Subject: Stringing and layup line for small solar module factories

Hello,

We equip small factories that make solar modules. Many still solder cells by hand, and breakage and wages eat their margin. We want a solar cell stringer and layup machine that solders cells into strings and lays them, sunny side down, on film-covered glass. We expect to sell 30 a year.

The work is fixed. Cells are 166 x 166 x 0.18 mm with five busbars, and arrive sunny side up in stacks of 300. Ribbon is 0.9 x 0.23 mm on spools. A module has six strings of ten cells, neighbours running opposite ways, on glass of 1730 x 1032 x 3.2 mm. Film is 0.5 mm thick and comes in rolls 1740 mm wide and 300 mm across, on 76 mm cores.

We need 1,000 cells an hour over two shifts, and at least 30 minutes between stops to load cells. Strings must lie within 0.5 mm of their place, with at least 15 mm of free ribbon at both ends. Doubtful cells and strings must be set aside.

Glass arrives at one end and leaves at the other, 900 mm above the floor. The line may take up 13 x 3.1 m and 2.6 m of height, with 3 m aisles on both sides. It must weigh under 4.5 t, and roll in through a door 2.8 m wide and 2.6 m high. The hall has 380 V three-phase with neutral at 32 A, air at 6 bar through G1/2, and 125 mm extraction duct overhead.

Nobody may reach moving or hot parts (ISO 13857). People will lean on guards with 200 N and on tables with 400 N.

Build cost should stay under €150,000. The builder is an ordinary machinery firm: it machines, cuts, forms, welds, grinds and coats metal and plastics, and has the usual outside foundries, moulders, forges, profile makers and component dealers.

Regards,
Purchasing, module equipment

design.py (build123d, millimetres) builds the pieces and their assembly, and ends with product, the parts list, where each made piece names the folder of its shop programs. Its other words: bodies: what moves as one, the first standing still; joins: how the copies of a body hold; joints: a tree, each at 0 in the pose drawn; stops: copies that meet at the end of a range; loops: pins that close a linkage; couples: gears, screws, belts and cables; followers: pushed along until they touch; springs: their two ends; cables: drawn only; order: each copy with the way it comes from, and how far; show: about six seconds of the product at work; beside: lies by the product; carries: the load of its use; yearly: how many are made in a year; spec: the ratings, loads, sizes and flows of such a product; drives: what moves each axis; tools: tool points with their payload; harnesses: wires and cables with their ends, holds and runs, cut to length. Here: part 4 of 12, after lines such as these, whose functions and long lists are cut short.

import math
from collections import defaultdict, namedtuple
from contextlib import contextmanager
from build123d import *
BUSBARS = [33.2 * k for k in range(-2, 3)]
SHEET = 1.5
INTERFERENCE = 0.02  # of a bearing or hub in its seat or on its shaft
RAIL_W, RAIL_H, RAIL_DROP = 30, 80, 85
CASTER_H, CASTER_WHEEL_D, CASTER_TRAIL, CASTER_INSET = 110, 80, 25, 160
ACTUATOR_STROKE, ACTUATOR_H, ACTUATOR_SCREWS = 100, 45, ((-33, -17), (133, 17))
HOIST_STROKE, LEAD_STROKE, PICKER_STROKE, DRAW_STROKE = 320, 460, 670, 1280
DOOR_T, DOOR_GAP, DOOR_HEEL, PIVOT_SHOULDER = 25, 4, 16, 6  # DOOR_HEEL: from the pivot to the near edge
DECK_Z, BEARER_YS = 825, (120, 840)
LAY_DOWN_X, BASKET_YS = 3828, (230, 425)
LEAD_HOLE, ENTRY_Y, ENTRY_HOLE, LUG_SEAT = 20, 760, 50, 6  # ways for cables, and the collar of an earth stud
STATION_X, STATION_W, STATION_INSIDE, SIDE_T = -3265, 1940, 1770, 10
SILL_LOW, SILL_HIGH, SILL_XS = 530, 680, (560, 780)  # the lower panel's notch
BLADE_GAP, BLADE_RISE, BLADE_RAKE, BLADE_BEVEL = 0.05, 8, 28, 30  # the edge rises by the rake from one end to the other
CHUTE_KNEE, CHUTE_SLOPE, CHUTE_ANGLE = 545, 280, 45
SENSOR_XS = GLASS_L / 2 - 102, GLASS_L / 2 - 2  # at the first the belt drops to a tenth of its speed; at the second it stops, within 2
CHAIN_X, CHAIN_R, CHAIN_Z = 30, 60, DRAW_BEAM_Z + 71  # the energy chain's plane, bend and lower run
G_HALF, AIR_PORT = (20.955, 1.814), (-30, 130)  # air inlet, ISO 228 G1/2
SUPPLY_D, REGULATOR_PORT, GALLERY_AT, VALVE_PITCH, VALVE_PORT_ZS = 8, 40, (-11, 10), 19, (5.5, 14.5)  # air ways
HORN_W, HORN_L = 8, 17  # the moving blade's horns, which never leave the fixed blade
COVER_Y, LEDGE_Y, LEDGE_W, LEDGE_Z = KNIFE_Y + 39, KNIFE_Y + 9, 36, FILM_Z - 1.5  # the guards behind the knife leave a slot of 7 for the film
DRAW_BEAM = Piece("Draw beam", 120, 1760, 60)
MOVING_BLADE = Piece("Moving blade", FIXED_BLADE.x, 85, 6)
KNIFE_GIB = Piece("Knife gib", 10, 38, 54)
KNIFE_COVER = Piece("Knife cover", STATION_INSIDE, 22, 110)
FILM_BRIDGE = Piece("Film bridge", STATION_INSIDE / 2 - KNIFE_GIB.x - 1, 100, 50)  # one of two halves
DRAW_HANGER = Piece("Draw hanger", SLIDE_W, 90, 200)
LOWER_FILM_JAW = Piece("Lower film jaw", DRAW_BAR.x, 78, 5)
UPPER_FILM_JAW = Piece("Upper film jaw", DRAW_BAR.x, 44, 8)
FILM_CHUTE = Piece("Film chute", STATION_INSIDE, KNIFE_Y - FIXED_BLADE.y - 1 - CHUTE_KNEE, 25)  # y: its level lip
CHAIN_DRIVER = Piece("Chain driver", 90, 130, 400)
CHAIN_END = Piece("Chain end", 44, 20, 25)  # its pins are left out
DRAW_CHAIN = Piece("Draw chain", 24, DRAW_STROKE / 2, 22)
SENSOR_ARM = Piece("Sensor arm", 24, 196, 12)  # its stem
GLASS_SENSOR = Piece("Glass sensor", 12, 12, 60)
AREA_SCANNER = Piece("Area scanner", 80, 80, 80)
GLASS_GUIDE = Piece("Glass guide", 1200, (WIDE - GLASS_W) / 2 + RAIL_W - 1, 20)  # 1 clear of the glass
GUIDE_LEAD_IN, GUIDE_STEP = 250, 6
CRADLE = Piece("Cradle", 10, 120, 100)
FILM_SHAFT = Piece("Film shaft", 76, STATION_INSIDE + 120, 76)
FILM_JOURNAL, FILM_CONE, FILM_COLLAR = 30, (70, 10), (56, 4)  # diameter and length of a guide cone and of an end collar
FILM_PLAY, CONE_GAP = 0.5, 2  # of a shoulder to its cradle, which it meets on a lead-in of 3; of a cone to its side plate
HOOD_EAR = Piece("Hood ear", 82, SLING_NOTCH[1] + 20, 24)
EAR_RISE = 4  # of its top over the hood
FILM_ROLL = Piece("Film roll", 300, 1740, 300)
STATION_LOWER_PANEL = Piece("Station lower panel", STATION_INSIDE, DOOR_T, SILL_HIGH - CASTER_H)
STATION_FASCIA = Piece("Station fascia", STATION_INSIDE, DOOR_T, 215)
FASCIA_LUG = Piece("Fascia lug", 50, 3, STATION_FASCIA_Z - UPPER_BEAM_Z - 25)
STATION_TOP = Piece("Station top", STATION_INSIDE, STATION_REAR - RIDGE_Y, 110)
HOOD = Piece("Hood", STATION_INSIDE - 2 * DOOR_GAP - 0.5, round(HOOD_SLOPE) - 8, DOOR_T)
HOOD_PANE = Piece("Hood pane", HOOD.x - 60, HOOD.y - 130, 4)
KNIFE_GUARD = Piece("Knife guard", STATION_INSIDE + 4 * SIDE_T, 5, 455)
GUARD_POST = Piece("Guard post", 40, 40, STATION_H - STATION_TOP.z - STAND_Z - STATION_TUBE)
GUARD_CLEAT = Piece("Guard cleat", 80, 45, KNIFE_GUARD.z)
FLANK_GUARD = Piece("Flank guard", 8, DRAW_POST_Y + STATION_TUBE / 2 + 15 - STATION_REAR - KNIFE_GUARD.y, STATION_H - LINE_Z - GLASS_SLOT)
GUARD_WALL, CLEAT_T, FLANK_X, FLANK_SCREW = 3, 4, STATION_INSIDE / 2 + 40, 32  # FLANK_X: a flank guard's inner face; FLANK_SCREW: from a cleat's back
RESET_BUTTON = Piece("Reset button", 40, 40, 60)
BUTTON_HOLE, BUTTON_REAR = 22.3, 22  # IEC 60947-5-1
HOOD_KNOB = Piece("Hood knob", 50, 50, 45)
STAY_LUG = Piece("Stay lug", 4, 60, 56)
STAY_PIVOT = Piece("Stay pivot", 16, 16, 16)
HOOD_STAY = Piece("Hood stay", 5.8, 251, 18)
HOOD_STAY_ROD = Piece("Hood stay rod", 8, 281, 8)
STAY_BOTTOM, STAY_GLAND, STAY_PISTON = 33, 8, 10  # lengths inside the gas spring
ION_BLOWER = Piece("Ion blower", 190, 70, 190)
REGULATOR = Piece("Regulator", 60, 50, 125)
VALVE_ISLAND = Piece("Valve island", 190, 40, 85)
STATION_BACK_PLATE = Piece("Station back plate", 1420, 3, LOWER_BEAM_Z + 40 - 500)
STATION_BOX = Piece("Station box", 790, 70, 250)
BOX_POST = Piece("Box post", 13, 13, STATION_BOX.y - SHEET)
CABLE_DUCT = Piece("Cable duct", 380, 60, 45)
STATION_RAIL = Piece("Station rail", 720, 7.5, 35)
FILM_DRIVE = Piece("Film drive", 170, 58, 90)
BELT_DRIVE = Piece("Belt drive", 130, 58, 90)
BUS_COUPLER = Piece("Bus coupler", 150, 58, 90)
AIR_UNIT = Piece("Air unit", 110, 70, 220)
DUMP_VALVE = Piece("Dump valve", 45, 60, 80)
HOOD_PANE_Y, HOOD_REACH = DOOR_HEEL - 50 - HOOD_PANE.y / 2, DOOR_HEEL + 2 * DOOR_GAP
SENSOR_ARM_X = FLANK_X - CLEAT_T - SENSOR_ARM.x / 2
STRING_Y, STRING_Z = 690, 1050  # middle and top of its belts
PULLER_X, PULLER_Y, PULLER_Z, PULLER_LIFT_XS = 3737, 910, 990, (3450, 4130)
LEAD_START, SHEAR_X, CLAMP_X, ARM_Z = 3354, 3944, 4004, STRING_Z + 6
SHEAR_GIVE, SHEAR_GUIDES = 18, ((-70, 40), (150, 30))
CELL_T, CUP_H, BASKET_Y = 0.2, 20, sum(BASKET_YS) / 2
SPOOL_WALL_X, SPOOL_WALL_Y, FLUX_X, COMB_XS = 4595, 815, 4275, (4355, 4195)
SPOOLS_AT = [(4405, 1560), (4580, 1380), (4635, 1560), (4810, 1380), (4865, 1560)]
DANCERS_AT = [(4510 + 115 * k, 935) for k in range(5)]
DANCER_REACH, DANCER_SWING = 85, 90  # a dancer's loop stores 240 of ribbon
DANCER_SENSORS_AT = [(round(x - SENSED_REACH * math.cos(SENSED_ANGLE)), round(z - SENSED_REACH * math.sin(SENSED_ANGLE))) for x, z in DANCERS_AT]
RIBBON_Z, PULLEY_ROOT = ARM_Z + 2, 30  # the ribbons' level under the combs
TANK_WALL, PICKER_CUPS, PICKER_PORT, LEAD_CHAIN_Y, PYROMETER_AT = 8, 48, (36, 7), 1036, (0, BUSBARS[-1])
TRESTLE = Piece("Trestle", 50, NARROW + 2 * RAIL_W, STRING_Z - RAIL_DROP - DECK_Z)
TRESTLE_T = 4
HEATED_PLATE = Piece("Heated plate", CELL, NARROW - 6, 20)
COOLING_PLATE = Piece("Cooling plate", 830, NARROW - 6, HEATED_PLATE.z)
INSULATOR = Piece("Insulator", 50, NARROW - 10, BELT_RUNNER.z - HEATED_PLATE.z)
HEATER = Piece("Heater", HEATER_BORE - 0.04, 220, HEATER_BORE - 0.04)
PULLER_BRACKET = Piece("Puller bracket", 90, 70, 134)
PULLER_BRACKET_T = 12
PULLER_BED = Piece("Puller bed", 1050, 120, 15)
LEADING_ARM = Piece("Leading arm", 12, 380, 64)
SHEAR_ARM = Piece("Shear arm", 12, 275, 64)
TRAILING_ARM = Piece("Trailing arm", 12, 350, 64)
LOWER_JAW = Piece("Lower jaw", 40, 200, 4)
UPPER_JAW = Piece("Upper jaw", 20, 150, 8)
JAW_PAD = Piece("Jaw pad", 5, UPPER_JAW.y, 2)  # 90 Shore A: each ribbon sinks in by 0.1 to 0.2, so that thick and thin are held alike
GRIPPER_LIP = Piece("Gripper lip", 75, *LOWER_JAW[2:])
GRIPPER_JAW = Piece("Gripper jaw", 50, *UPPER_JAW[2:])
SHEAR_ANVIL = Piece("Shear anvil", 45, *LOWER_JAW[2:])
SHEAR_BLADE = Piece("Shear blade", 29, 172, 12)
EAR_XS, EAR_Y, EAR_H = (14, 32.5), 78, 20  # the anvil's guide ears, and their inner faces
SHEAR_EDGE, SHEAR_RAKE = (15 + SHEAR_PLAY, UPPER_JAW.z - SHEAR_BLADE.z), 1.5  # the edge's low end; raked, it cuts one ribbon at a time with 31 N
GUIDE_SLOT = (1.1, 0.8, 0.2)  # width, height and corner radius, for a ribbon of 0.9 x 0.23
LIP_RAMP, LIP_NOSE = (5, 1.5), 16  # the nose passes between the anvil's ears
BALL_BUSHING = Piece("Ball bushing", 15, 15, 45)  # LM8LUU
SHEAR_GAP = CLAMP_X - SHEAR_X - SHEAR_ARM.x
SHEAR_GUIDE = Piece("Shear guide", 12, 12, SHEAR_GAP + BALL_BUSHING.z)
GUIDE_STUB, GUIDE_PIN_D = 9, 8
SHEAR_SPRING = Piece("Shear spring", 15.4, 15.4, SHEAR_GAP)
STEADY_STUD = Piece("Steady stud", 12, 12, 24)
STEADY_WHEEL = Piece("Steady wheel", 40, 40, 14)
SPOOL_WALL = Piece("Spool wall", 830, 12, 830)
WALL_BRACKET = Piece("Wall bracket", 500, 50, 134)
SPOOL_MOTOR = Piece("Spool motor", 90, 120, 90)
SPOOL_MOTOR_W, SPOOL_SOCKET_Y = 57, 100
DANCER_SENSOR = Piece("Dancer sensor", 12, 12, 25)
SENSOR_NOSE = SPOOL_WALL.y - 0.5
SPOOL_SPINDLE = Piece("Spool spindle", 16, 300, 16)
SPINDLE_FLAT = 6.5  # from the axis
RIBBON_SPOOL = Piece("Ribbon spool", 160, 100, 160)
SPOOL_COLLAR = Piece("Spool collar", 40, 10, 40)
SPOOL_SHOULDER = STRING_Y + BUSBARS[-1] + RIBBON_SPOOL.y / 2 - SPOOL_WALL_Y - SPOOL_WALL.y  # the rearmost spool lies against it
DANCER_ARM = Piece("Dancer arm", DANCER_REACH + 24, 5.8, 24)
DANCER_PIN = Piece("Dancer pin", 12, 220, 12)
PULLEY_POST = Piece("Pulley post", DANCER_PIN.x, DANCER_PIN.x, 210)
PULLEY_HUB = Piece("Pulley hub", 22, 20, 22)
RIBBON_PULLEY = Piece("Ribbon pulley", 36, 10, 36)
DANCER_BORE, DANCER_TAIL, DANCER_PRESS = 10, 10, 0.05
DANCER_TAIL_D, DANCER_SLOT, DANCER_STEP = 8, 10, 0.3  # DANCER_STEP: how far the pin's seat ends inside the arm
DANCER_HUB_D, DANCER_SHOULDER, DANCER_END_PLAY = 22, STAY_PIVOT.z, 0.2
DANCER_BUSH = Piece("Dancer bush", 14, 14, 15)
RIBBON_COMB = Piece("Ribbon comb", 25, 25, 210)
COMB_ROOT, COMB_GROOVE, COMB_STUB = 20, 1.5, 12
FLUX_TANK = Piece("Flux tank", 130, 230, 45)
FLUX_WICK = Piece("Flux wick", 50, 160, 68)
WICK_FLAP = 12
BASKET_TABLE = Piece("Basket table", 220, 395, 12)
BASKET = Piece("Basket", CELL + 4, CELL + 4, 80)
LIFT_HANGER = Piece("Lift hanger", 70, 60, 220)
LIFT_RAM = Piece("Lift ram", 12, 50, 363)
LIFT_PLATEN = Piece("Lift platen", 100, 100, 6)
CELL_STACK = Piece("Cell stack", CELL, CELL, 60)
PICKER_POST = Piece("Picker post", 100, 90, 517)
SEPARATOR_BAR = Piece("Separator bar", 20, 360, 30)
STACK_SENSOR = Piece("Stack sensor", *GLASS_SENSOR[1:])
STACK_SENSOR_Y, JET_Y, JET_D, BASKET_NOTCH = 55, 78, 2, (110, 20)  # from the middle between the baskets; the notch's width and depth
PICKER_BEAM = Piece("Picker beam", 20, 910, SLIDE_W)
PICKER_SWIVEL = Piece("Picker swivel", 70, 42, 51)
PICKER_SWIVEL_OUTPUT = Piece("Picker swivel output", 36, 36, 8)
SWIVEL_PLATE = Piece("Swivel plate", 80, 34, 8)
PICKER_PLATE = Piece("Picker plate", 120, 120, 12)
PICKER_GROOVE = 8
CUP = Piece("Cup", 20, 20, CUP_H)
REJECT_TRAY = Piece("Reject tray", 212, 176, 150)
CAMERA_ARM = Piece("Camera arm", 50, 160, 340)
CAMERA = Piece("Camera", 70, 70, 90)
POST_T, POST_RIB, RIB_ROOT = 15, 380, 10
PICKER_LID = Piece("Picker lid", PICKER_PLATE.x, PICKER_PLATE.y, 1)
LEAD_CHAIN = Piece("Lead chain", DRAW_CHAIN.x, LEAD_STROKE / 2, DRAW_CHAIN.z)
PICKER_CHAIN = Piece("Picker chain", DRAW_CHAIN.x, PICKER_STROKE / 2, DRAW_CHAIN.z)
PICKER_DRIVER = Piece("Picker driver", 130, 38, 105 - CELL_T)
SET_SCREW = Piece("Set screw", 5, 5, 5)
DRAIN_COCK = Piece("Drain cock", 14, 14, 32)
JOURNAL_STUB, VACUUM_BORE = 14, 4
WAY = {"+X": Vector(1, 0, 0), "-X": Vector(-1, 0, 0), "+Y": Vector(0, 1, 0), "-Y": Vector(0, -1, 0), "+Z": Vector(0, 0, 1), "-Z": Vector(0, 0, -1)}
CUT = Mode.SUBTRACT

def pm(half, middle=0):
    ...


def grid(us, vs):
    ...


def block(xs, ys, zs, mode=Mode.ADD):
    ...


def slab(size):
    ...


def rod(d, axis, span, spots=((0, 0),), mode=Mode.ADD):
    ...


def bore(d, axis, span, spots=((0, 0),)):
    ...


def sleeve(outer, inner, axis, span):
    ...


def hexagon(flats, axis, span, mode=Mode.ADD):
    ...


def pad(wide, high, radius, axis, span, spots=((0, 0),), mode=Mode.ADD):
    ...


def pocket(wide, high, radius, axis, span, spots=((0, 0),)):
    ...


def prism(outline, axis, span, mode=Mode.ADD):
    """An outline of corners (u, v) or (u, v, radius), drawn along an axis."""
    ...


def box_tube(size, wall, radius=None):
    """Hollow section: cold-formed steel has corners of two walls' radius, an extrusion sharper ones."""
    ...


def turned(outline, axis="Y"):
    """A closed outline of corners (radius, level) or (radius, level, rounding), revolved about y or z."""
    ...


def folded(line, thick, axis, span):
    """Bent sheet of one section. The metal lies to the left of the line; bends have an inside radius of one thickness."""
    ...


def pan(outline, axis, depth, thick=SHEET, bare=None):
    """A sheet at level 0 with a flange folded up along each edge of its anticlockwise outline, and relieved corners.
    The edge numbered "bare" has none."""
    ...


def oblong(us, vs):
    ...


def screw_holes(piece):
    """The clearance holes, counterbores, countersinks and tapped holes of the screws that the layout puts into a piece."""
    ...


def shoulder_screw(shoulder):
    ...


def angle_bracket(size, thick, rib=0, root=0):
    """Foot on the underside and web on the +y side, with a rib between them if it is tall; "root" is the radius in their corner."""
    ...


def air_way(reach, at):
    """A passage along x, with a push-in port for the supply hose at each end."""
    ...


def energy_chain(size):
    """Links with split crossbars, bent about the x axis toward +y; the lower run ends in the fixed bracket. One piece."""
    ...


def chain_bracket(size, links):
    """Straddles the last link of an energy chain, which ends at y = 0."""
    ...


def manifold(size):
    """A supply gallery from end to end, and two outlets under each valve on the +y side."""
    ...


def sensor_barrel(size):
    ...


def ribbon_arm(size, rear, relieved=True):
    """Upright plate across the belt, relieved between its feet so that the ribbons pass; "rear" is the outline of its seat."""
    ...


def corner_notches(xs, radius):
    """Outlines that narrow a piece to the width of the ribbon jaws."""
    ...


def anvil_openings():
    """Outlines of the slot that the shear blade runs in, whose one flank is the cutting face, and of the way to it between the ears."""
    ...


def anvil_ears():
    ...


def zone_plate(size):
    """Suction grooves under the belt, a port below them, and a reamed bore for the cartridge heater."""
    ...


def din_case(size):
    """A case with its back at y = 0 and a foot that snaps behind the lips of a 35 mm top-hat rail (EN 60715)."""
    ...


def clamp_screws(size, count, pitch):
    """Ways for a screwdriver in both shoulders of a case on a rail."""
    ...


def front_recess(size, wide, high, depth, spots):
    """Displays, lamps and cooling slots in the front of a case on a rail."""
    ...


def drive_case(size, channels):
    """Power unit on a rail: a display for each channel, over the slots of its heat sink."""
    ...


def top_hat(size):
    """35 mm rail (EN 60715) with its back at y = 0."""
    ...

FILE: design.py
def make_moving_blade():
    """Raked and bevelled blade of the guillotine with a guide horn at each end, drawn lying on the face that passes the fixed blade."""
    with BuildPart() as part:
        left, right = pm(MOVING_BLADE.x / 2 - HORN_W)
        prism([(left, 0), (right, BLADE_RAKE), (right, MOVING_BLADE.y), (left, MOVING_BLADE.y)], "Z", (0, MOVING_BLADE.z))
        edge = Axis((left, 0, 0), (right - left, BLADE_RAKE, 0))
        split(bisect_by=Plane(edge.position, z_dir=WAY["+Z"].rotate(edge, BLADE_BEVEL)), keep=Keep.BOTTOM)
        for x in pm((MOVING_BLADE.x - HORN_W) / 2):
            block(pm(HORN_W / 2, x), (-HORN_L, MOVING_BLADE.y), (0, MOVING_BLADE.z))
        screw_holes(MOVING_BLADE)
    return part.part


def make_knife_gib():
    """Holds a horn of the moving blade against the fixed blade."""
    with BuildPart() as part:
        slab(KNIFE_GIB)
        screw_holes(KNIFE_GIB)
    return part.part


def make_knife_cover():
    """Fixed guard behind the knife, over the film; its face is at y = 0."""
    with BuildPart() as part:
        pan(oblong(pm(KNIFE_COVER.x / 2), (-2 * SHEET, KNIFE_COVER.z)), "Y", KNIFE_COVER.y, bare=0)
        screw_holes(KNIFE_COVER)
    return part.part


def make_film_bridge():
    """Its ledge carries the cut edge to the jaws, and its trough shuts in the knife from below."""
    with BuildPart() as part:
        front, back = pm(FILM_BRIDGE.y / 2)
        folded([(front, 0), (back, 0), (back, FILM_BRIDGE.z), (back - LEDGE_W, FILM_BRIDGE.z)], SHEET, "X", pm(FILM_BRIDGE.x / 2))
        screw_holes(FILM_BRIDGE)
    return part.part


def make_draw_hanger():
    """Hangs the draw bar from the saddle."""
    with BuildPart() as part:
        angle_bracket(DRAW_HANGER, 15, root=4)
        screw_holes(DRAW_HANGER)
    return part.part


def make_lower_film_jaw():
    """Lip under the film's edge, with a lead-in."""
    with BuildPart() as part:
        front, back = pm(LOWER_FILM_JAW.y / 2)
        prism([(front, 0), (back, 0), (back, LOWER_FILM_JAW.z), (front + 10, LOWER_FILM_JAW.z), (front, 1)], "X", pm(LOWER_FILM_JAW.x / 2))
        screw_holes(LOWER_FILM_JAW)
    return part.part


def make_upper_film_jaw():
    """Presses the film on the lip; its front is bevelled to lead the film in."""
    with BuildPart() as part:
        front, back = pm(UPPER_FILM_JAW.y / 2)
        prism([(front + 10, 0), (back, 0), (back, UPPER_FILM_JAW.z), (front, UPPER_FILM_JAW.z), (front, 5)], "X", pm(UPPER_FILM_JAW.x / 2))
        screw_holes(UPPER_FILM_JAW)
    return part.part


def make_film_chute():
    """Leads the film from the pull roll, under the deflector, onto the fixed blade; drawn with its slope level and its knee at the origin."""
    with BuildPart() as part:
        half, angle = FILM_CHUTE.x / 2, math.radians(CHUTE_ANGLE)
        folded([(FILM_CHUTE.y * math.cos(angle), FILM_CHUTE.y * math.sin(angle)), (0, 0), (-CHUTE_SLOPE, 0)], SHEET, "X", pm(half - 4))
        folded([(half, -FILM_CHUTE.z), (half, 0), (-half, 0), (-half, -FILM_CHUTE.z)], SHEET, "Y", (30 - CHUTE_SLOPE, -20))
        screw_holes(FILM_CHUTE)
    return part.part


def make_chain_driver():
    """Reaches from the draw hanger's back, at y = 0, round the beam to the energy chain's moving end."""
    with BuildPart() as part:
        wide, deep, high = CHAIN_DRIVER[1:]
        folded([(0, 0), (wide, 0), (wide, deep)], 3, "Z", (0, 70))
        folded([(wide, 0), (wide, high), (10, high)], 3, "Y", (10, deep))
        screw_holes(CHAIN_DRIVER)
    return part.part


def make_chain_end():
    """Moving bracket of the slim chains."""
    with BuildPart() as part:
        chain_bracket(CHAIN_END, DRAW_CHAIN)
    return part.part


def make_draw_chain():
    """Carries the hoses of the film jaws."""
    with BuildPart() as part:
        energy_chain(DRAW_CHAIN)
    return part.part


def make_sensor_arm():
    """Holds both glass sensors over the belt, above the way of the draw bar."""
    with BuildPart() as part:
        (left, right), (front, back), tip = pm(SENSOR_ARM.x / 2), pm(SENSOR_ARM.y / 2), SENSOR_XS[0] - SENSOR_ARM_X - 16
        prism([(left, front), (right, front), (right, back, 6), (tip, back, 6), (tip, back - SENSOR_ARM.x, 6), (left, back - SENSOR_ARM.x, 6)], "Z", (0, SENSOR_ARM.z))
        screw_holes(SENSOR_ARM)
    return part.part


def make_glass_sensor():
    """Threaded barrel with its lock nut on z = 0; it looks along -z."""
    with BuildPart() as part:
        sensor_barrel(GLASS_SENSOR)
    return part.part


def make_area_scanner():
    """Stops the film draw when someone steps up to the open belt; its back is at y = 0."""
    with BuildPart() as part:
        block(pm(AREA_SCANNER.x / 2), (0, AREA_SCANNER.y), (0, 45))
        rod(66, "Z", (45, AREA_SCANNER.z), [(0, 44)])
        block(pm(20), (0, 5), (45, AREA_SCANNER.z + 20))
        screw_holes(AREA_SCANNER)
    return part.part


def make_cradle():
    """Open bearing of the film shaft; its drag keeps the film taut."""
    with BuildPart() as part:
        prism([(-60, 0, 6), (60, 0, 6), (60, CRADLE.z), (40, CRADLE.z), (15.1, 70), (15.1, 50), (-15.1, 50), (-15.1, 70), (-40, CRADLE.z), (-60, CRADLE.z)], "X", pm(CRADLE.x / 2))
        bore(30.2, "X", pm(CRADLE.x), [(0, CRADLE.z / 2 + 0.1)])
        screw_holes(CRADLE)
    return part.part


def make_glass_guide():
    """Stands on a rail of the station, reaches over the belt and centres the glass under the film."""
    with BuildPart() as part:
        end, (back, face) = GLASS_GUIDE.x / 2, pm(GLASS_GUIDE.y / 2)
        prism([(-end, back), (end, back), (end, back + RAIL_W + 5), (end - GUIDE_LEAD_IN, face), (GUIDE_LEAD_IN - end, face), (-end, back + RAIL_W + 5)], "Z", (0, GLASS_GUIDE.z))
        block(pm(end), (back + RAIL_W, face), (0, GUIDE_STEP), CUT)
        screw_holes(GLASS_GUIDE)
    return part.part


def make_film_shaft():
    """Grips the roll's core. Outside each side plate it has a cone that centres it as it is lowered, and a neck for a hoist's sling."""
    with BuildPart() as part:
        body, cone, end, journal = STATION_INSIDE / 2 - CRADLE.x - FILM_PLAY, STATION_INSIDE / 2 + SIDE_T + CONE_GAP, FILM_SHAFT.y / 2, FILM_JOURNAL / 2
        neck, collar = cone + FILM_CONE[1] + 2, end - FILM_COLLAR[1]
        half = [(FILM_SHAFT.x / 2, body - 3), (journal + 5, body), (journal, body), (journal, cone), (FILM_CONE[0] / 2, neck - 2), (FILM_CONE[0] / 2, neck),
                (journal, neck), (journal, collar), (FILM_COLLAR[0] / 2, collar), (FILM_COLLAR[0] / 2, end), (0, end)]
        turned([(r, -y) for r, y in reversed(half)] + half)
    return part.part


def make_film_roll():
    """The film."""
    with BuildPart() as part:
        sleeve(FILM_ROLL.x, FILM_SHAFT.x, "Y", pm(FILM_ROLL.y / 2))
    return part.part


def make_station_lower_panel():
    """Front panel, notched in the middle; its face is at y = 0."""
    with BuildPart() as part:
        folded([(-STATION_LOWER_PANEL.x / 2, STATION_LOWER_PANEL.y), (-STATION_LOWER_PANEL.x / 2, 0), (STATION_LOWER_PANEL.x / 2, 0), (STATION_LOWER_PANEL.x / 2, STATION_LOWER_PANEL.y)], SHEET, "Z", (0, STATION_LOWER_PANEL.z))
        low, (inner, outer) = SILL_LOW - CASTER_H, SILL_XS
        prism([(-inner, low), (inner, low), (outer, STATION_LOWER_PANEL.z), (-outer, STATION_LOWER_PANEL.z)], "Y", (0, SHEET), CUT)
        screw_holes(STATION_LOWER_PANEL)
    return part.part


def make_station_fascia():
    """Front panel under the hood; its face is at y = 0."""
    with BuildPart() as part:
        pan(oblong(pm(STATION_FASCIA.x / 2), (0, STATION_FASCIA.z)), "Y", STATION_FASCIA.y, bare=2)
        screw_holes(STATION_FASCIA)
    return part.part


def make_fascia_lug():
    """Ties the fascia to the beam across the slot."""
    with BuildPart() as part:
        slab(FASCIA_LUG)
        screw_holes(FASCIA_LUG)
    return part.part


def make_station_top():
    """Flat top behind the hood; its face is at z = 0."""
    with BuildPart() as part:
        folded([(STATION_TOP.x / 2, -STATION_TOP.z), (STATION_TOP.x / 2, 0), (-STATION_TOP.x / 2, 0), (-STATION_TOP.x / 2, -STATION_TOP.z)], SHEET, "Y", (-STATION_TOP.y / 2, STATION_TOP.y / 2 - 4))
        folded([(STATION_TOP.y / 2, -STATION_TOP.z), (STATION_TOP.y / 2, 0), (0, 0)], SHEET, "X", pm(STATION_TOP.x / 2 - 4))
        screw_holes(STATION_TOP)
    return part.part


def make_hood():
    """Sloping lid, hinged at its top; its face is at z = 0 and its pivot at y = 0."""
    with BuildPart() as part:
        pan(oblong(pm(HOOD.x / 2), (DOOR_HEEL - HOOD.y, DOOR_HEEL)), "Z", -HOOD.z, bare=2)
        bore(10.3, "X", pm(HOOD.x / 2), [(0, -HOOD.z / 2)])
        pocket(HOOD_PANE.x - 30, HOOD_PANE.y - 30, 20, "Z", (-SHEET, 0), [(0, HOOD_PANE_Y)])
        screw_holes(HOOD)
    return part.part


def make_hood_ear():
    """Covers the way of the film shaft and its sling while the hood is shut."""
    with BuildPart() as part:
        folded([(HOOD_EAR.x, EAR_RISE), (0, EAR_RISE), (0, EAR_RISE - HOOD_EAR.z)], SHEET, "Y", pm(HOOD_EAR.y / 2))
    return part.part


def make_hood_pane():
    """Window, taped under the hood."""
    with BuildPart() as part:
        pad(HOOD_PANE.x, HOOD_PANE.y, 30, "Z", (0, HOOD_PANE.z))
    return part.part


def make_knife_guard():
    """Shuts the rear above the film jaws, notched for the draw slide; its wide holes let it grow and shrink under the cleats."""
    with BuildPart() as part:
        slab(KNIFE_GUARD)
        pocket(DRAW_BEAM.x + 10, 570, 8, "Y", pm(KNIFE_GUARD.y))
        screw_holes(KNIFE_GUARD)
    return part.part


def make_guard_post():
    """Carries the far end of a flank guard."""
    with BuildPart() as part:
        box_tube(GUARD_POST, GUARD_WALL)
    return part.part

def make_guard_cleat():
    """Carries one end of a flank guard; at the near end it also holds the knife guard's edge."""
    with BuildPart() as part:
        (near, far), (back, tip) = pm(GUARD_CLEAT.x / 2), pm(GUARD_CLEAT.y / 2)
        folded([(near, back), (far, back), (far, tip)], CLEAT_T, "Z", (0, GUARD_CLEAT.z))
        screw_holes(GUARD_CLEAT)
    return part.part


def make_flank_guard():
    """Clear fixed guard along the whole way of the draw bar; only the glass passes under it."""
    with BuildPart() as part:
        pad(FLANK_GUARD.y, FLANK_GUARD.z, 8, "X", pm(FLANK_GUARD.x / 2), [(0, FLANK_GUARD.z / 2)])
        screw_holes(FLANK_GUARD)
    return part.part


def make_hood_knob():
    """Lifts the hood."""
    with BuildPart() as part:
        rod(HOOD_KNOB.x, "Z", (HOOD_KNOB.z - 24, HOOD_KNOB.z))
        fillet(part.edges().filter_by(GeomType.CIRCLE), 10)
        rod(22, "Z", (0, HOOD_KNOB.z - 24))
        screw_holes(HOOD_KNOB)
    return part.part


def make_reset_button():
    """Palm button on a bezel; two catches hold it behind the sheet at z = 0."""
    with BuildPart() as part:
        rod(RESET_BUTTON.x, "Z", (RESET_BUTTON.z - 15, RESET_BUTTON.z))
        fillet(part.edges().sort_by(Axis.Z)[-1], 6)
        rod(30, "Z", (0, 25))
        rod(BUTTON_HOLE - 0.2, "Z", (-BUTTON_REAR, RESET_BUTTON.z - 15))
        block(pm(BUTTON_HOLE / 2 + 0.4), pm(2), (-SHEET - 3, -SHEET))
    return part.part


def make_stay_lug():
    """Welded inside the hood's flange; the origin is on the gas spring's pivot."""
    with BuildPart() as part:
        top = STAY_LUG.z - 14
        prism([(-12, -14, 8), (12, -14, 8), (STAY_LUG.y / 2, top - 20), (STAY_LUG.y / 2, top, 3), (-STAY_LUG.y / 2, top, 3), (-STAY_LUG.y / 2, top - 20)], "X", (-STAY_LUG.x, 0))
        screw_holes(STAY_LUG)
    return part.part


def make_stay_pivot():
    """Lower pivot of a gas spring, or pivot of a dancer."""
    with BuildPart() as part:
        shoulder_screw(STAY_PIVOT.z)
    return part.part


def make_hood_stay():
    """Pressure tube, running along y from its eye."""
    with BuildPart() as part:
        rod(HOOD_STAY.z, "X", pm(HOOD_STAY.x / 2))
        block(pm(HOOD_STAY.x / 2), (0, 30), pm(6))
        rod(HOOD_STAY.z, "Y", (30, HOOD_STAY.y))
        bore(10.1, "X", pm(HOOD_STAY.x))
        bore(15.1, "Y", (STAY_BOTTOM, HOOD_STAY.y - STAY_GLAND))
        bore(HOOD_STAY_ROD.x + 0.1, "Y", (STAY_BOTTOM, HOOD_STAY.y))
    return part.part


def make_hood_stay_rod():
    """Rod and piston, running along -y from an eye with a spacer."""
    with BuildPart() as part:
        rod(HOOD_STAY.z, "X", (HOOD_STAY.x / 2 + 0.4 - STAY_PIVOT.z, HOOD_STAY.x / 2))
        block(pm(HOOD_STAY.x / 2), (-16, 0), pm(5))
        rod(HOOD_STAY_ROD.x, "Y", (-HOOD_STAY_ROD.y, -14))
        rod(15, "Y", (-HOOD_STAY_ROD.y, STAY_PISTON - HOOD_STAY_ROD.y))
        bore(10.1, "X", pm(STAY_PIVOT.z))
    return part.part


def make_ion_blower():
    """Takes the static charge off the film; its back is at y = 0."""
    with BuildPart() as part:
        rod(ION_BLOWER.x, "Y", (-ION_BLOWER.y, 0))
        bore(ION_BLOWER.x - 30, "Y", (-ION_BLOWER.y, -20))
        rod(60, "Y", (10 - ION_BLOWER.y, -20))
        with Locations(Plane.XZ.offset(35)), PolarLocations(54, 6, 30):
            Box(54, 4, 30)
        screw_holes(ION_BLOWER)
    return part.part


def make_regulator():
    """Sets the nip's force."""
    with BuildPart() as part:
        pad(REGULATOR.x, REGULATOR.y - 10, 3, "Z", (0, 5))
        rod(34, "Z", (5, 70))
        rod(REGULATOR.y, "Z", (70, REGULATOR.z))
        rod(16, "X", pm(19), [(0, REGULATOR_PORT)])
        air_way(19, (0, REGULATOR_PORT))
        screw_holes(REGULATOR)
    return part.part


def make_valve_island():
    """Valves of the film station."""
    with BuildPart() as part:
        manifold(VALVE_ISLAND)
    return part.part


def make_station_back_plate():
    """Hangs behind the notch and carries the station's electrics."""
    with BuildPart() as part:
        slab(STATION_BACK_PLATE)
        screw_holes(STATION_BACK_PLATE)
    return part.part


def make_station_box():
    """Cover over the station's drives and terminals; its face is at y = 0."""
    with BuildPart() as part:
        pan(oblong(pm(STATION_BOX.x / 2), (0, STATION_BOX.z)), "Y", STATION_BOX.y)
        block(pm(STATION_BOX.x / 2 - 2 * SHEET), (12, STATION_BOX.y), (0, SHEET), CUT)  # the cables drop into the ducts
        screw_holes(STATION_BOX)
    return part.part


def make_box_post():
    """Holds the cover."""
    with BuildPart() as part:
        hexagon(BOX_POST.x, "Z", (0, BOX_POST.z))
        rod(5, "Z", (-6, 0))
        screw_holes(BOX_POST)
    return part.part


def make_cable_duct():
    """Duct and lid; the fingers of the upper wall are broken out for the cables."""
    with BuildPart() as part:
        box_tube(CABLE_DUCT, 1.5, 1)
        block(pm(CABLE_DUCT.x / 2), pm(CABLE_DUCT.y / 2 - 5), (CABLE_DUCT.z / 2, CABLE_DUCT.z), CUT)
    return part.part


def make_station_rail():
    """Carries the station's controls."""
    with BuildPart() as part:
        top_hat(STATION_RAIL)
        screw_holes(STATION_RAIL)
    return part.part


def make_film_drive():
    """Feeds the servos of film feed and film draw."""
    with BuildPart() as part:
        drive_case(FILM_DRIVE, 2)
    return part.part


def make_belt_drive():
    """Feeds the belts of the station and of both tables."""
    with BuildPart() as part:
        drive_case(BELT_DRIVE, 3)
    return part.part


def make_bus_coupler():
    """Joins the station's sensors and valves to the controller."""
    with BuildPart() as part:
        din_case(BUS_COUPLER)
        clamp_screws(BUS_COUPLER, 16, 7.5)
        front_recess(BUS_COUPLER, 120, 6, 1, grid(0, pm(15)))
    return part.part


def make_air_unit():
    """Air inlet with filter bowl, drain, setting knob and gauge; its back is at y = 0."""
    with BuildPart() as part:
        with BuildPart(mode=Mode.PRIVATE) as column:
            turned([(0, 0), (5, 0), (5, 14), (17, 20), (22, 34), (22, 95), (24, 95), (24, 178), (15, 184), (15, 190), (20, 190), (18, AIR_UNIT.z), (0, AIR_UNIT.z)], "Z")
        add(Pos(0, -30) * column.part)
        block(pm(AIR_UNIT.x / 2), (10 - AIR_UNIT.y, 0), (110, 165))
        rod(50, "Y", (-AIR_UNIT.y, 10 - AIR_UNIT.y), [(0, 138)])
        bore(44, "Y", (-AIR_UNIT.y, 2 - AIR_UNIT.y), [(0, 138)])
        air_way(AIR_UNIT.x / 2, AIR_PORT)
        bore(G_HALF[0], "X", (-AIR_UNIT.x / 2, 0), [AIR_PORT])
        screw_holes(AIR_UNIT)
    return part.part


def make_dump_valve():
    """Flanged to the air unit's outlet, it shuts off and vents the air unless the safety relay is in; its back is at y = 0, its passage at z = 0."""
    with BuildPart() as part:
        block(pm(DUMP_VALVE.x / 2), (-DUMP_VALVE.y, 0), (-20, 35))
        pad(32, 32, 3, "Z", (35, DUMP_VALVE.z - 20), [(0, AIR_PORT[0])])
        rod(18, "Z", (-50, -20), [(0, AIR_PORT[0])])
        air_way(DUMP_VALVE.x / 2, (AIR_PORT[0], 0))
        screw_holes(DUMP_VALVE)
    return part.part


def make_trestle():
    """Length of steel channel, welded on the deck."""
    with BuildPart() as part:
        slab(TRESTLE)
        block((TRESTLE_T - TRESTLE.x / 2, TRESTLE.x / 2), pm(TRESTLE.y / 2), (TRESTLE_T, TRESTLE.z - TRESTLE_T), CUT)
        screw_holes(TRESTLE)
    return part.part


def make_heated_plate():
    """Preheating or soldering zone."""
    with BuildPart() as part:
        zone_plate(HEATED_PLATE)
        screw_holes(HEATED_PLATE)
    return part.part


def make_cooling_plate():
    """Tempered zone in which the string cools slowly."""
    with BuildPart() as part:
        zone_plate(COOLING_PLATE)
        screw_holes(COOLING_PLATE)
    return part.part


def make_insulator():
    """Keeps a plate's heat off the tie."""
    with BuildPart() as part:
        slab(INSULATOR)
        screw_holes(INSULATOR)
    return part.part


def make_heater():
    """Cartridge."""
    with BuildPart() as part:
        rod(HEATER.x, "Y", pm(HEATER.y / 2))
    return part.part


def make_set_screw():
    """Holds a heater, or plugs a cross hole; its top lies 1 under the face."""
    with BuildPart() as part:
        rod(SET_SCREW.x, "Z", (-1 - SET_SCREW.z, -1))
        hexagon(2.5, "Z", (-3, -1), CUT)
    return part.part


def make_puller_bracket():
    """Carries a lift cylinder of the ribbon puller."""
    with BuildPart() as part:
        angle_bracket(PULLER_BRACKET, PULLER_BRACKET_T)
        screw_holes(PULLER_BRACKET)
    return part.part


def make_puller_bed():
    """Carries both ribbon servos and, on an ear, the energy chain; it rises and falls with them."""
    with BuildPart() as part:
        (left, right), (front, back), ear = pm(PULLER_BED.x / 2), pm(PULLER_BED.y / 2), LEAD_CHAIN_Y + 26 - PULLER_Y
        start, end = pm(LEAD_STROKE / 4 + 35, LEAD_START + LEAD_STROKE / 4 + 45 - PULLER_X)
        prism([(left, front, 6), (right, front, 6), (right, back, 6), (end, back, 12), (end, ear, 6), (start, ear, 6), (start, back, 12), (left, back, 6)], "Z", (0, PULLER_BED.z))
        pocket(240, 44, 12, "Z", (0, PULLER_BED.z), [((start + end) / 2, back + 22), (-230, 0), (30, 0)])
        screw_holes(PULLER_BED)
    return part.part


def make_leading_arm():
    """Carries the gripper that draws the ribbons; its hook drives the energy chain."""
    with BuildPart() as part:
        near, far = pm(CHAIN_END.x / 2 + 5, LEAD_CHAIN_Y - STRING_Y - 3)
        seat = PULLER_Z + 2 * CHAIN_R + CHAIN_END.z - ARM_Z
        ribbon_arm(LEADING_ARM, [(near, 14), (near, seat, 7.5), (far, seat), (far, seat + 12), (near - 12, seat + 12), (near - 12, 44, 8)])
        screw_holes(LEADING_ARM)
    return part.part


def make_lead_chain():
    """Carries the gripper's hoses."""
    with BuildPart() as part:
        energy_chain(LEAD_CHAIN)
    return part.part


def make_shear_arm():
    """Carries the shear, and gives way to the leading arm; five slots over the anvil keep the ribbons on the busbars."""
    with BuildPart() as part:
        ribbon_arm(SHEAR_ARM, [(170, 14), (170, 44)], relieved=False)
        pocket(GUIDE_SLOT[0], 2 * GUIDE_SLOT[1], GUIDE_SLOT[2], "X", pm(SHEAR_ARM.x), grid(BUSBARS, 0))
        screw_holes(SHEAR_ARM)
    return part.part


def make_trailing_arm():
    """Carries the clamp that tensions the ribbons, and guides the shear arm."""
    with BuildPart() as part:
        seat = PULLER_Z + ACTUATOR_H - ARM_Z
        ribbon_arm(TRAILING_ARM, [(195, 14, 8), (195, seat), (245, seat), (245, 44)])
        bore(BALL_BUSHING.x - INTERFERENCE, "X", pm(TRAILING_ARM.x), SHEAR_GUIDES)
        screw_holes(TRAILING_ARM)
    return part.part


def make_lower_jaw():
    """Hardened lip under the ribbons."""
    with BuildPart() as part:
        slab(LOWER_JAW)
        screw_holes(LOWER_JAW)
    return part.part


def make_upper_jaw():
    """Presses the five ribbons on the lip."""
    with BuildPart() as part:
        slab(UPPER_JAW)
        screw_holes(UPPER_JAW)
    return part.part


def make_jaw_pad():
    """Rubber strip, bonded under the nose of a jaw."""
    with BuildPart() as part:
        slab(JAW_PAD)
    return part.part


def make_gripper_lip():
    """Reaches under the lamp head; the ramp on its nose lifts the stubs."""
    with BuildPart() as part:
        heel, nose = pm(GRIPPER_LIP.x / 2)
        prism([(heel, 0), (nose, 0), (nose, GRIPPER_LIP.z - LIP_RAMP[1]), (nose - LIP_RAMP[0], GRIPPER_LIP.z), (heel, GRIPPER_LIP.z)], "Y", pm(GRIPPER_LIP.y / 2))
        for notch in corner_notches((nose - LIP_NOSE, nose + 10), 2):
            prism(notch, "Z", (0, GRIPPER_LIP.z), CUT)
        screw_holes(GRIPPER_LIP)
    return part.part


def make_gripper_jaw():
    """Its padded nose holds the ribbons until the catch pins are down; the origin is under its cylinder."""
    with BuildPart() as part:
        heel, nose = -10, GRIPPER_JAW.x - 10
        prism([(heel, 0), (nose, 0), (nose, 4), (15, GRIPPER_JAW.z), (heel, GRIPPER_JAW.z)], "Y", pm(GRIPPER_JAW.y / 2))
        screw_holes(GRIPPER_JAW)
    return part.part


def make_shear_anvil():
    """Lower edge of the ribbon shear. The blade never leaves the slots in its two ears, which are cut in one pass with the edge and keep the gap under 0.04."""
    with BuildPart() as part:
        slab(SHEAR_ANVIL)
        anvil_ears()
        for opening in anvil_openings():
            prism(opening, "Z", (0, EAR_H), CUT)
        screw_holes(SHEAR_ANVIL)
    return part.part


def shear_section():
    """Of the shear blade, before its bevel is ground."""
    back = SHEAR_BLADE.x - 10
    return [(-10, 0), (SHEAR_EDGE[0], 0, 0.5), SHEAR_EDGE, (back, SHEAR_EDGE[1]), (back, UPPER_JAW.z), (-10, UPPER_JAW.z)]


def make_shear_blade():
    """Pad with a raked and bevelled edge, whose ends run in the anvil's ears."""
    with BuildPart() as part:
        prism(shear_section(), "Y", pm(SHEAR_BLADE.y / 2))
        for notch in corner_notches((-SHEAR_BLADE.x, SHEAR_EDGE[0]), 0.5):
            prism(notch, "Z", pm(SHEAR_BLADE.z), CUT)
        edge = Axis((SHEAR_EDGE[0], -SHEAR_BLADE.y / 2, SHEAR_EDGE[1]), (0, SHEAR_BLADE.y, SHEAR_RAKE))
        split(bisect_by=Plane(edge.position, z_dir=WAY["+X"].cross(edge.direction).rotate(edge, -BLADE_BEVEL)), keep=Keep.TOP)
        screw_holes(SHEAR_BLADE)
    return part.part


def make_shear_guide():
    """Hardened pin with a stop collar, screwed into the shear arm."""
    with BuildPart() as part:
        rod(6, "Z", (-GUIDE_STUB, 0))
        rod(SHEAR_GUIDE.x, "Z", (0, SHEAR_GAP - SHEAR_GIVE))
        rod(GUIDE_PIN_D, "Z", (0, SHEAR_GUIDE.z))
        screw_holes(SHEAR_GUIDE)
    return part.part


def make_ball_bushing():
    """Long linear ball bushing."""
    with BuildPart() as part:
        sleeve(BALL_BUSHING.x, GUIDE_PIN_D + 0.03, "Z", (0, BALL_BUSHING.z))
    return part.part


def make_shear_spring():
    """Returns the shear arm."""
    with BuildPart() as part:
        sleeve(SHEAR_SPRING.x, SHEAR_SPRING.x - 2.4, "Z", (0, SHEAR_SPRING.z))
    return part.part


def make_steady_stud():
    """Stud."""
    with BuildPart() as part:
        rod(6, "Z", (-9, 0))
        rod(STEADY_STUD.x, "Z", (0, STEADY_STUD.z))
        rod(16, "Z", (0, 7.9))
        rod(16, "Z", (22.1, STEADY_STUD.z))
    return part.part


def make_steady_wheel():
    """Runs on the conveyor's front rail."""
    with BuildPart() as part:
        sleeve(STEADY_WHEEL.x, STEADY_STUD.x + 0.1, "Z", (8, 8 + STEADY_WHEEL.z))
    return part.part


def make_spool_wall():
    """Upright plate for spools, dancers, comb and flux tank; a slot limits each dancer."""
    with BuildPart() as part:
        slab(SPOOL_WALL)
        arc = DANCER_SWING - math.degrees((DANCER_SLOT - DANCER_TAIL_D) / DANCER_REACH)
        for x, z in DANCERS_AT:
            with BuildSketch(Plane.XZ) as slot:
                with BuildLine():
                    path = CenterArc((x - SPOOL_WALL_X, z - DECK_Z), DANCER_REACH, 180 + arc / 2, -arc)
                SlotArc(path, DANCER_SLOT)
            extrude(slot.sketch, SPOOL_WALL.y, both=True, mode=CUT)
        bore(32, "Y", pm(SPOOL_WALL.y), [(x - SPOOL_WALL_X, z - DECK_Z) for x, z in SPOOLS_AT])
        screw_holes(SPOOL_WALL)
    return part.part


def make_wall_bracket():
    """Stands the spool wall on the deck."""
    with BuildPart() as part:
        angle_bracket(WALL_BRACKET, 12, root=4)
        bore(LEAD_HOLE, "Y", pm(WALL_BRACKET.y / 2), [(SPOOL_WALL_X - x, z - DECK_Z) for x, z in DANCER_SENSORS_AT[:-1]])
        screw_holes(WALL_BRACKET)
    return part.part


def make_spool_motor():
    """Bearing housing, its flange on y = 0, and the motor with its drive behind it."""
    with BuildPart() as part:
        rod(SPOOL_MOTOR.x, "Y", (0, 6))
        rod(60, "Y", (6, 45))
        pad(SPOOL_MOTOR_W, SPOOL_MOTOR_W, 5, "Y", (45, SPOOL_MOTOR.y))
        bore(16.1, "Y", (0, 30))
        bore(50.1, "Y", (19.95, 30.05))
        screw_holes(SPOOL_MOTOR)
    return part.part


def make_spool_spindle():
    """Rotor and spindle with its shoulder; a flat passes the torque to the spool."""
    with BuildPart() as part:
        tip = 30 - SPOOL_SPINDLE.y
        rod(SPOOL_SPINDLE.x, "Y", (tip, 30))
        block((SPINDLE_FLAT, SPOOL_SPINDLE.x), (tip, SPOOL_SHOULDER), pm(SPOOL_SPINDLE.z), CUT)
        rod(50, "Y", (20, 30))
        rod(28, "Y", (SPOOL_SHOULDER, -14))
    return part.part


def make_ribbon_spool():
    """Spool."""
    with BuildPart() as part:
        rod(120, "Y", pm(RIBBON_SPOOL.y / 2))
        for y in pm(RIBBON_SPOOL.y / 2 - 4):
            rod(RIBBON_SPOOL.x, "Y", pm(4, y))
        bore(SPOOL_SPINDLE.x + 0.1, "Y", pm(RIBBON_SPOOL.y))
        block((SPINDLE_FLAT + 0.05, SPOOL_SPINDLE.x), pm(RIBBON_SPOOL.y / 2), pm(SPOOL_SPINDLE.z))
    return part.part


def make_spool_collar():
    """Locks the spool on its spindle."""
    with BuildPart() as part:
        sleeve(SPOOL_COLLAR.x, SPOOL_SPINDLE.x, "Y", pm(SPOOL_COLLAR.y / 2))
        block(pm(1), pm(SPOOL_COLLAR.y), (0, SPOOL_COLLAR.z), CUT)
    return part.part


def make_dancer_arm():
    """Its long bushed hub bears the overhang of pin and pulley; the origin is on the pivot."""
    with BuildPart() as part:
        pad(DANCER_ARM.x, DANCER_ARM.z, 11, "Y", (-DANCER_ARM.y, 0), [(-DANCER_REACH / 2, 0)])
        rod(DANCER_HUB_D, "Y", (DANCER_END_PLAY - DANCER_SHOULDER, 0))
        bore(DANCER_BUSH.x, "Y", (-DANCER_SHOULDER, 0))
        bore(DANCER_BORE, "Y", pm(DANCER_ARM.y), [(-DANCER_REACH, 0)])
    return part.part


def make_dancer_bush():
    """Oiled for life; it is pressed in on a mandrel, which sizes its bore last."""
    with BuildPart() as part:
        sleeve(DANCER_BUSH.x + DANCER_PRESS, DANCER_BORE, "Z", (0, DANCER_BUSH.z))
        chamfer(part.edges().filter_by(GeomType.CIRCLE), 0.4)
    return part.part


def make_dancer_pin():
    """Carries the dancer's pulley, and weights it; its tail runs in the wall's slot."""
    with BuildPart() as part:
        rod(DANCER_PIN.x, "Y", (DANCER_TAIL - DANCER_PIN.y, -DANCER_ARM.y))
        rod(DANCER_BORE + DANCER_PRESS, "Y", (-DANCER_ARM.y, -DANCER_STEP))
        rod(DANCER_TAIL_D, "Y", (-DANCER_STEP, DANCER_TAIL))
    return part.part


def make_dancer_sensor():
    """Looks through the spool wall at the dancer's arm."""
    with BuildPart() as part:
        rod(DANCER_SENSOR.x, "Z", (-SENSOR_NOSE, DANCER_SENSOR.z))
        hexagon(14, "Z", (0, 18))
    return part.part


def make_pulley_post():
    """Carries the pulley that turns a ribbon toward the combs."""
    with BuildPart() as part:
        rod(8, "Z", (-COMB_STUB, 0))
        rod(PULLEY_POST.x, "Z", (0, PULLEY_POST.z))
    return part.part


def make_pulley_hub():
    """Inner ring with a slit collar, which clamps it in its ribbon's plane."""
    with BuildPart() as part:
        side = RIBBON_PULLEY.y / 2 + 0.1
        front = side + 2 - PULLEY_HUB.y
        rod(PULLEY_HUB.x - 4, "Y", pm(side))
        rod(PULLEY_HUB.x, "Y", (side, side + 2))
        rod(PULLEY_HUB.x, "Y", (front, -side))
        bore(DANCER_PIN.x, "Y", pm(PULLEY_HUB.y))
        block(pm(0.5), (front, -side - 1), (0, PULLEY_HUB.z), CUT)
    return part.part


def make_ribbon_pulley():
    """Its flanks lead the ribbon onto a flat root."""
    with BuildPart() as part:
        inner, root, rim, side = PULLEY_HUB.x / 2 - 1.95, PULLEY_ROOT / 2, RIBBON_PULLEY.x / 2, RIBBON_PULLEY.y / 2
        turned([(inner, -side), (rim, -side), (rim, 1 - side), (root, -0.75), (root, 0.75), (rim, side - 1), (rim, side), (inner, side)])
    return part.part


def make_ribbon_comb():
    """Grooved post that sets the ribbons at the busbars' pitch."""
    with BuildPart() as part:
        rod(8, "Z", (-COMB_STUB, 0))
        rod(RIBBON_COMB.x, "Z", (0, RIBBON_COMB.z))
        for y in BUSBARS:
            bore(RIBBON_COMB.x, "Z", pm(COMB_GROOVE / 2, SPOOL_WALL_Y - STRING_Y + y))
        rod(COMB_ROOT, "Z", (0, RIBBON_COMB.z))
    return part.part


def make_flux_tank():
    """Milled from the solid, so that it has no seam to leak."""
    with BuildPart() as part:
        pad(FLUX_TANK.x, FLUX_TANK.y, 4, "Z", (0, FLUX_TANK.z))
        pocket(FLUX_TANK.x - 2 * TANK_WALL, FLUX_TANK.y - 2 * TANK_WALL, 11, "Z", (TANK_WALL, FLUX_TANK.z))
        screw_holes(FLUX_TANK)
    return part.part


def make_drain_cock():
    """Empties the flux tank."""
    with BuildPart() as part:
        rod(8, "Z", (-TANK_WALL, 0))
        hexagon(DRAIN_COCK.x, "Z", (0, DRAIN_COCK.z - 10))
        rod(8, "Z", (0, DRAIN_COCK.z))
        pad(5, 20, 2, "X", (0, 18), [(0, 12)])
        bore(4, "Z", (-TANK_WALL, 8))
        bore(4, "Z", (16, DRAIN_COCK.z))
    return part.part


def make_flux_wick():
    """The ribbons run through its slit, which wets both their faces; its foot fills the tank's width."""
    with BuildPart() as part:
        slab(FLUX_WICK)
        block(pm(FLUX_TANK.x / 2 - TANK_WALL - 0.5), pm(FLUX_WICK.y / 2), (0, 20))
        slit = FLUX_WICK.z - WICK_FLAP
        block(pm(FLUX_WICK.x), (-FLUX_WICK.y, FLUX_WICK.y / 2 - 10), (slit - 0.2, slit), CUT)
    return part.part


def make_basket_table():
    """Two pockets locate the baskets."""
    with BuildPart() as part:
        slab(BASKET_TABLE)
        spots = grid(0, [y - BASKET_Y for y in BASKET_YS])
        pocket(BASKET.x + 0.6, BASKET.y + 0.6, 3.2, "Z", (BASKET_TABLE.z - 3, BASKET_TABLE.z), spots)
        pocket(72, 72, 6, "Z", (0, BASKET_TABLE.z), spots)
        screw_holes(BASKET_TABLE)
    return part.part


def make_basket():
    """Holds a stack of cells, 167 square inside; notched for the sensor and the air jet."""
    with BuildPart() as part:
        pan(oblong(pm(BASKET.x / 2), pm(BASKET.y / 2)), "Z", BASKET.z)
        pocket(110, 110, 10, "Z", (0, SHEET))
        pocket(BASKET_NOTCH[0], 2 * BASKET_NOTCH[1], 5, "X", pm(BASKET.x), [(0, BASKET.z)])
    return part.part


def make_lift_hanger():
    """Hangs a cell lift under the deck."""
    with BuildPart() as part:
        angle_bracket(LIFT_HANGER, 12)
        screw_holes(LIFT_HANGER)
    return part.part


def make_lift_ram():
    """Reaches up through deck and table."""
    with BuildPart() as part:
        slab(LIFT_RAM)
        screw_holes(LIFT_RAM)
    return part.part


def make_lift_platen():
    """Lifts the stack."""
    with BuildPart() as part:
        pad(LIFT_PLATEN.x, LIFT_PLATEN.y, 8, "Z", (0, LIFT_PLATEN.z))
        screw_holes(LIFT_PLATEN)
    return part.part


def make_cell_stack():
    """The cells."""
    with BuildPart() as part:
        slab(CELL_STACK)
    return part.part


def make_picker_post():
    """Carries the picker beam."""
    with BuildPart() as part:
        angle_bracket(PICKER_POST, POST_T, POST_RIB)
        screw_holes(PICKER_POST)
    return part.part


def make_separator_bar():
    """Beside each basket, a sensor for the top of the stack and an air jet that floats the top cell off the next."""
    with BuildPart() as part:
        slab(SEPARATOR_BAR)
        bore(JET_D, "X", pm(SEPARATOR_BAR.x / 2), grid(pm(JET_Y), SEPARATOR_BAR.z / 2))
        screw_holes(SEPARATOR_BAR)
    return part.part


def make_stack_sensor():
    """Threaded barrel with its lock nut on z = 0; it looks along -z."""
    with BuildPart() as part:
        sensor_barrel(STACK_SENSOR)
    return part.part


def make_picker_beam():
    """Carries the picker slide."""
    with BuildPart() as part:
        slab(PICKER_BEAM)
        screw_holes(PICKER_BEAM)
    return part.part


def make_picker_swivel():
    """Case, hanging from its flange at z = 0."""
    with BuildPart() as part:
        pad(PICKER_SWIVEL.x, PICKER_SWIVEL.y, 4, "Z", (-6, 0))
        pad(42, 42, 5, "Z", (-PICKER_SWIVEL.z, -6))
        bore(20.1, "Z", (-PICKER_SWIVEL.z, -30))
        bore(30.1, "Z", (-40.05, -30))
        screw_holes(PICKER_SWIVEL)
    return part.part


def make_picker_swivel_output():
    """Output flange, its face at z = 0."""
    with BuildPart() as part:
        rod(PICKER_SWIVEL_OUTPUT.x, "Z", (0, PICKER_SWIVEL_OUTPUT.z - 0.1))
        rod(20, "Z", (0, 28.95))
        rod(30, "Z", (19, 28.95))
        screw_holes(PICKER_SWIVEL_OUTPUT)
    return part.part


def make_swivel_plate():
    """Between the picker's cylinder and its swivel."""
    with BuildPart() as part:
        slab(SWIVEL_PLATE)
        screw_holes(SWIVEL_PLATE)
    return part.part


def make_picker_plate():
    """Carries four cups; two crossed grooves under its lid join them to the port in its edge."""
    with BuildPart() as part:
        pad(PICKER_PLATE.x, PICKER_PLATE.y, 10, "Z", (0, PICKER_PLATE.z))
        with BuildSketch(Plane.XY.offset(PICKER_PLATE.z)):
            for angle in pm(45):
                SlotCenterToCenter(2 * math.sqrt(2) * PICKER_CUPS, PICKER_GROOVE, angle)
        extrude(amount=-PICKER_PLATE.z / 2, mode=CUT)
        bore(VACUUM_BORE, "X", (-PICKER_PLATE.x / 2, -PICKER_PORT[0]), [PICKER_PORT])
        screw_holes(PICKER_PLATE)
    return part.part


def make_picker_lid():
    """Bonded over the vacuum grooves."""
    with BuildPart() as part:
        pad(PICKER_LID.x, PICKER_LID.y, 10, "Z", (0, PICKER_LID.z))
        screw_holes(PICKER_LID)
    return part.part


def make_picker_driver():
    """Reaches from the picker's cylinder up to its energy chain."""
    with BuildPart() as part:
        folded([(-14, 0), (56, 0), (56, PICKER_DRIVER.z - 3), (PICKER_DRIVER.x - 14, PICKER_DRIVER.z - 3)], 3, "Y", pm(PICKER_DRIVER.y / 2))
        screw_holes(PICKER_DRIVER)
    return part.part


def make_picker_chain():
    """Carries the picker's hoses and cable."""
    with BuildPart() as part:
        energy_chain(PICKER_CHAIN)
    return part.part


def make_cup():
    """Hollow stem and thin lip, drawn lip up."""
    with BuildPart() as part:
        turned([(0, 8), (3.5, 8), (3.5, 14), (CUP.x / 2, CUP.z), (CUP.x / 2 - 1.5, CUP.z), (0, 15)], "Z")
        rod(5, "Z", (-6, 0))
        hexagon(8, "Z", (0, 8))
        bore(2.5, "Z", (-6, CUP.z))
    return part.part


def make_reject_tray():
    """Takes faulty cells; it hangs from the picker beam."""
    with BuildPart() as part:
        folded([(-REJECT_TRAY.x / 2, 16), (-REJECT_TRAY.x / 2, 0), (REJECT_TRAY.x / 2, 0), (REJECT_TRAY.x / 2, REJECT_TRAY.z)], 2, "Y", pm(REJECT_TRAY.y / 2))
        screw_holes(REJECT_TRAY)
    return part.part


def make_camera_arm():
    """Holds the cell camera over the baskets."""
    with BuildPart() as part:
        angle_bracket(CAMERA_ARM, 12, root=12)
        screw_holes(CAMERA_ARM)
    return part.part


def make_camera():
    """Looks down from its back at z = 0."""
    with BuildPart() as part:
        block(pm(20), pm(20), (-42, 0))
        rod(32, "Z", (-CAMERA.z, -42))
        rod(CAMERA.x, "Z", (-CAMERA.z, 14 - CAMERA.z))
        bore(24, "Z", (-CAMERA.z, 6 - CAMERA.z))
        screw_holes(CAMERA)
    return part.part
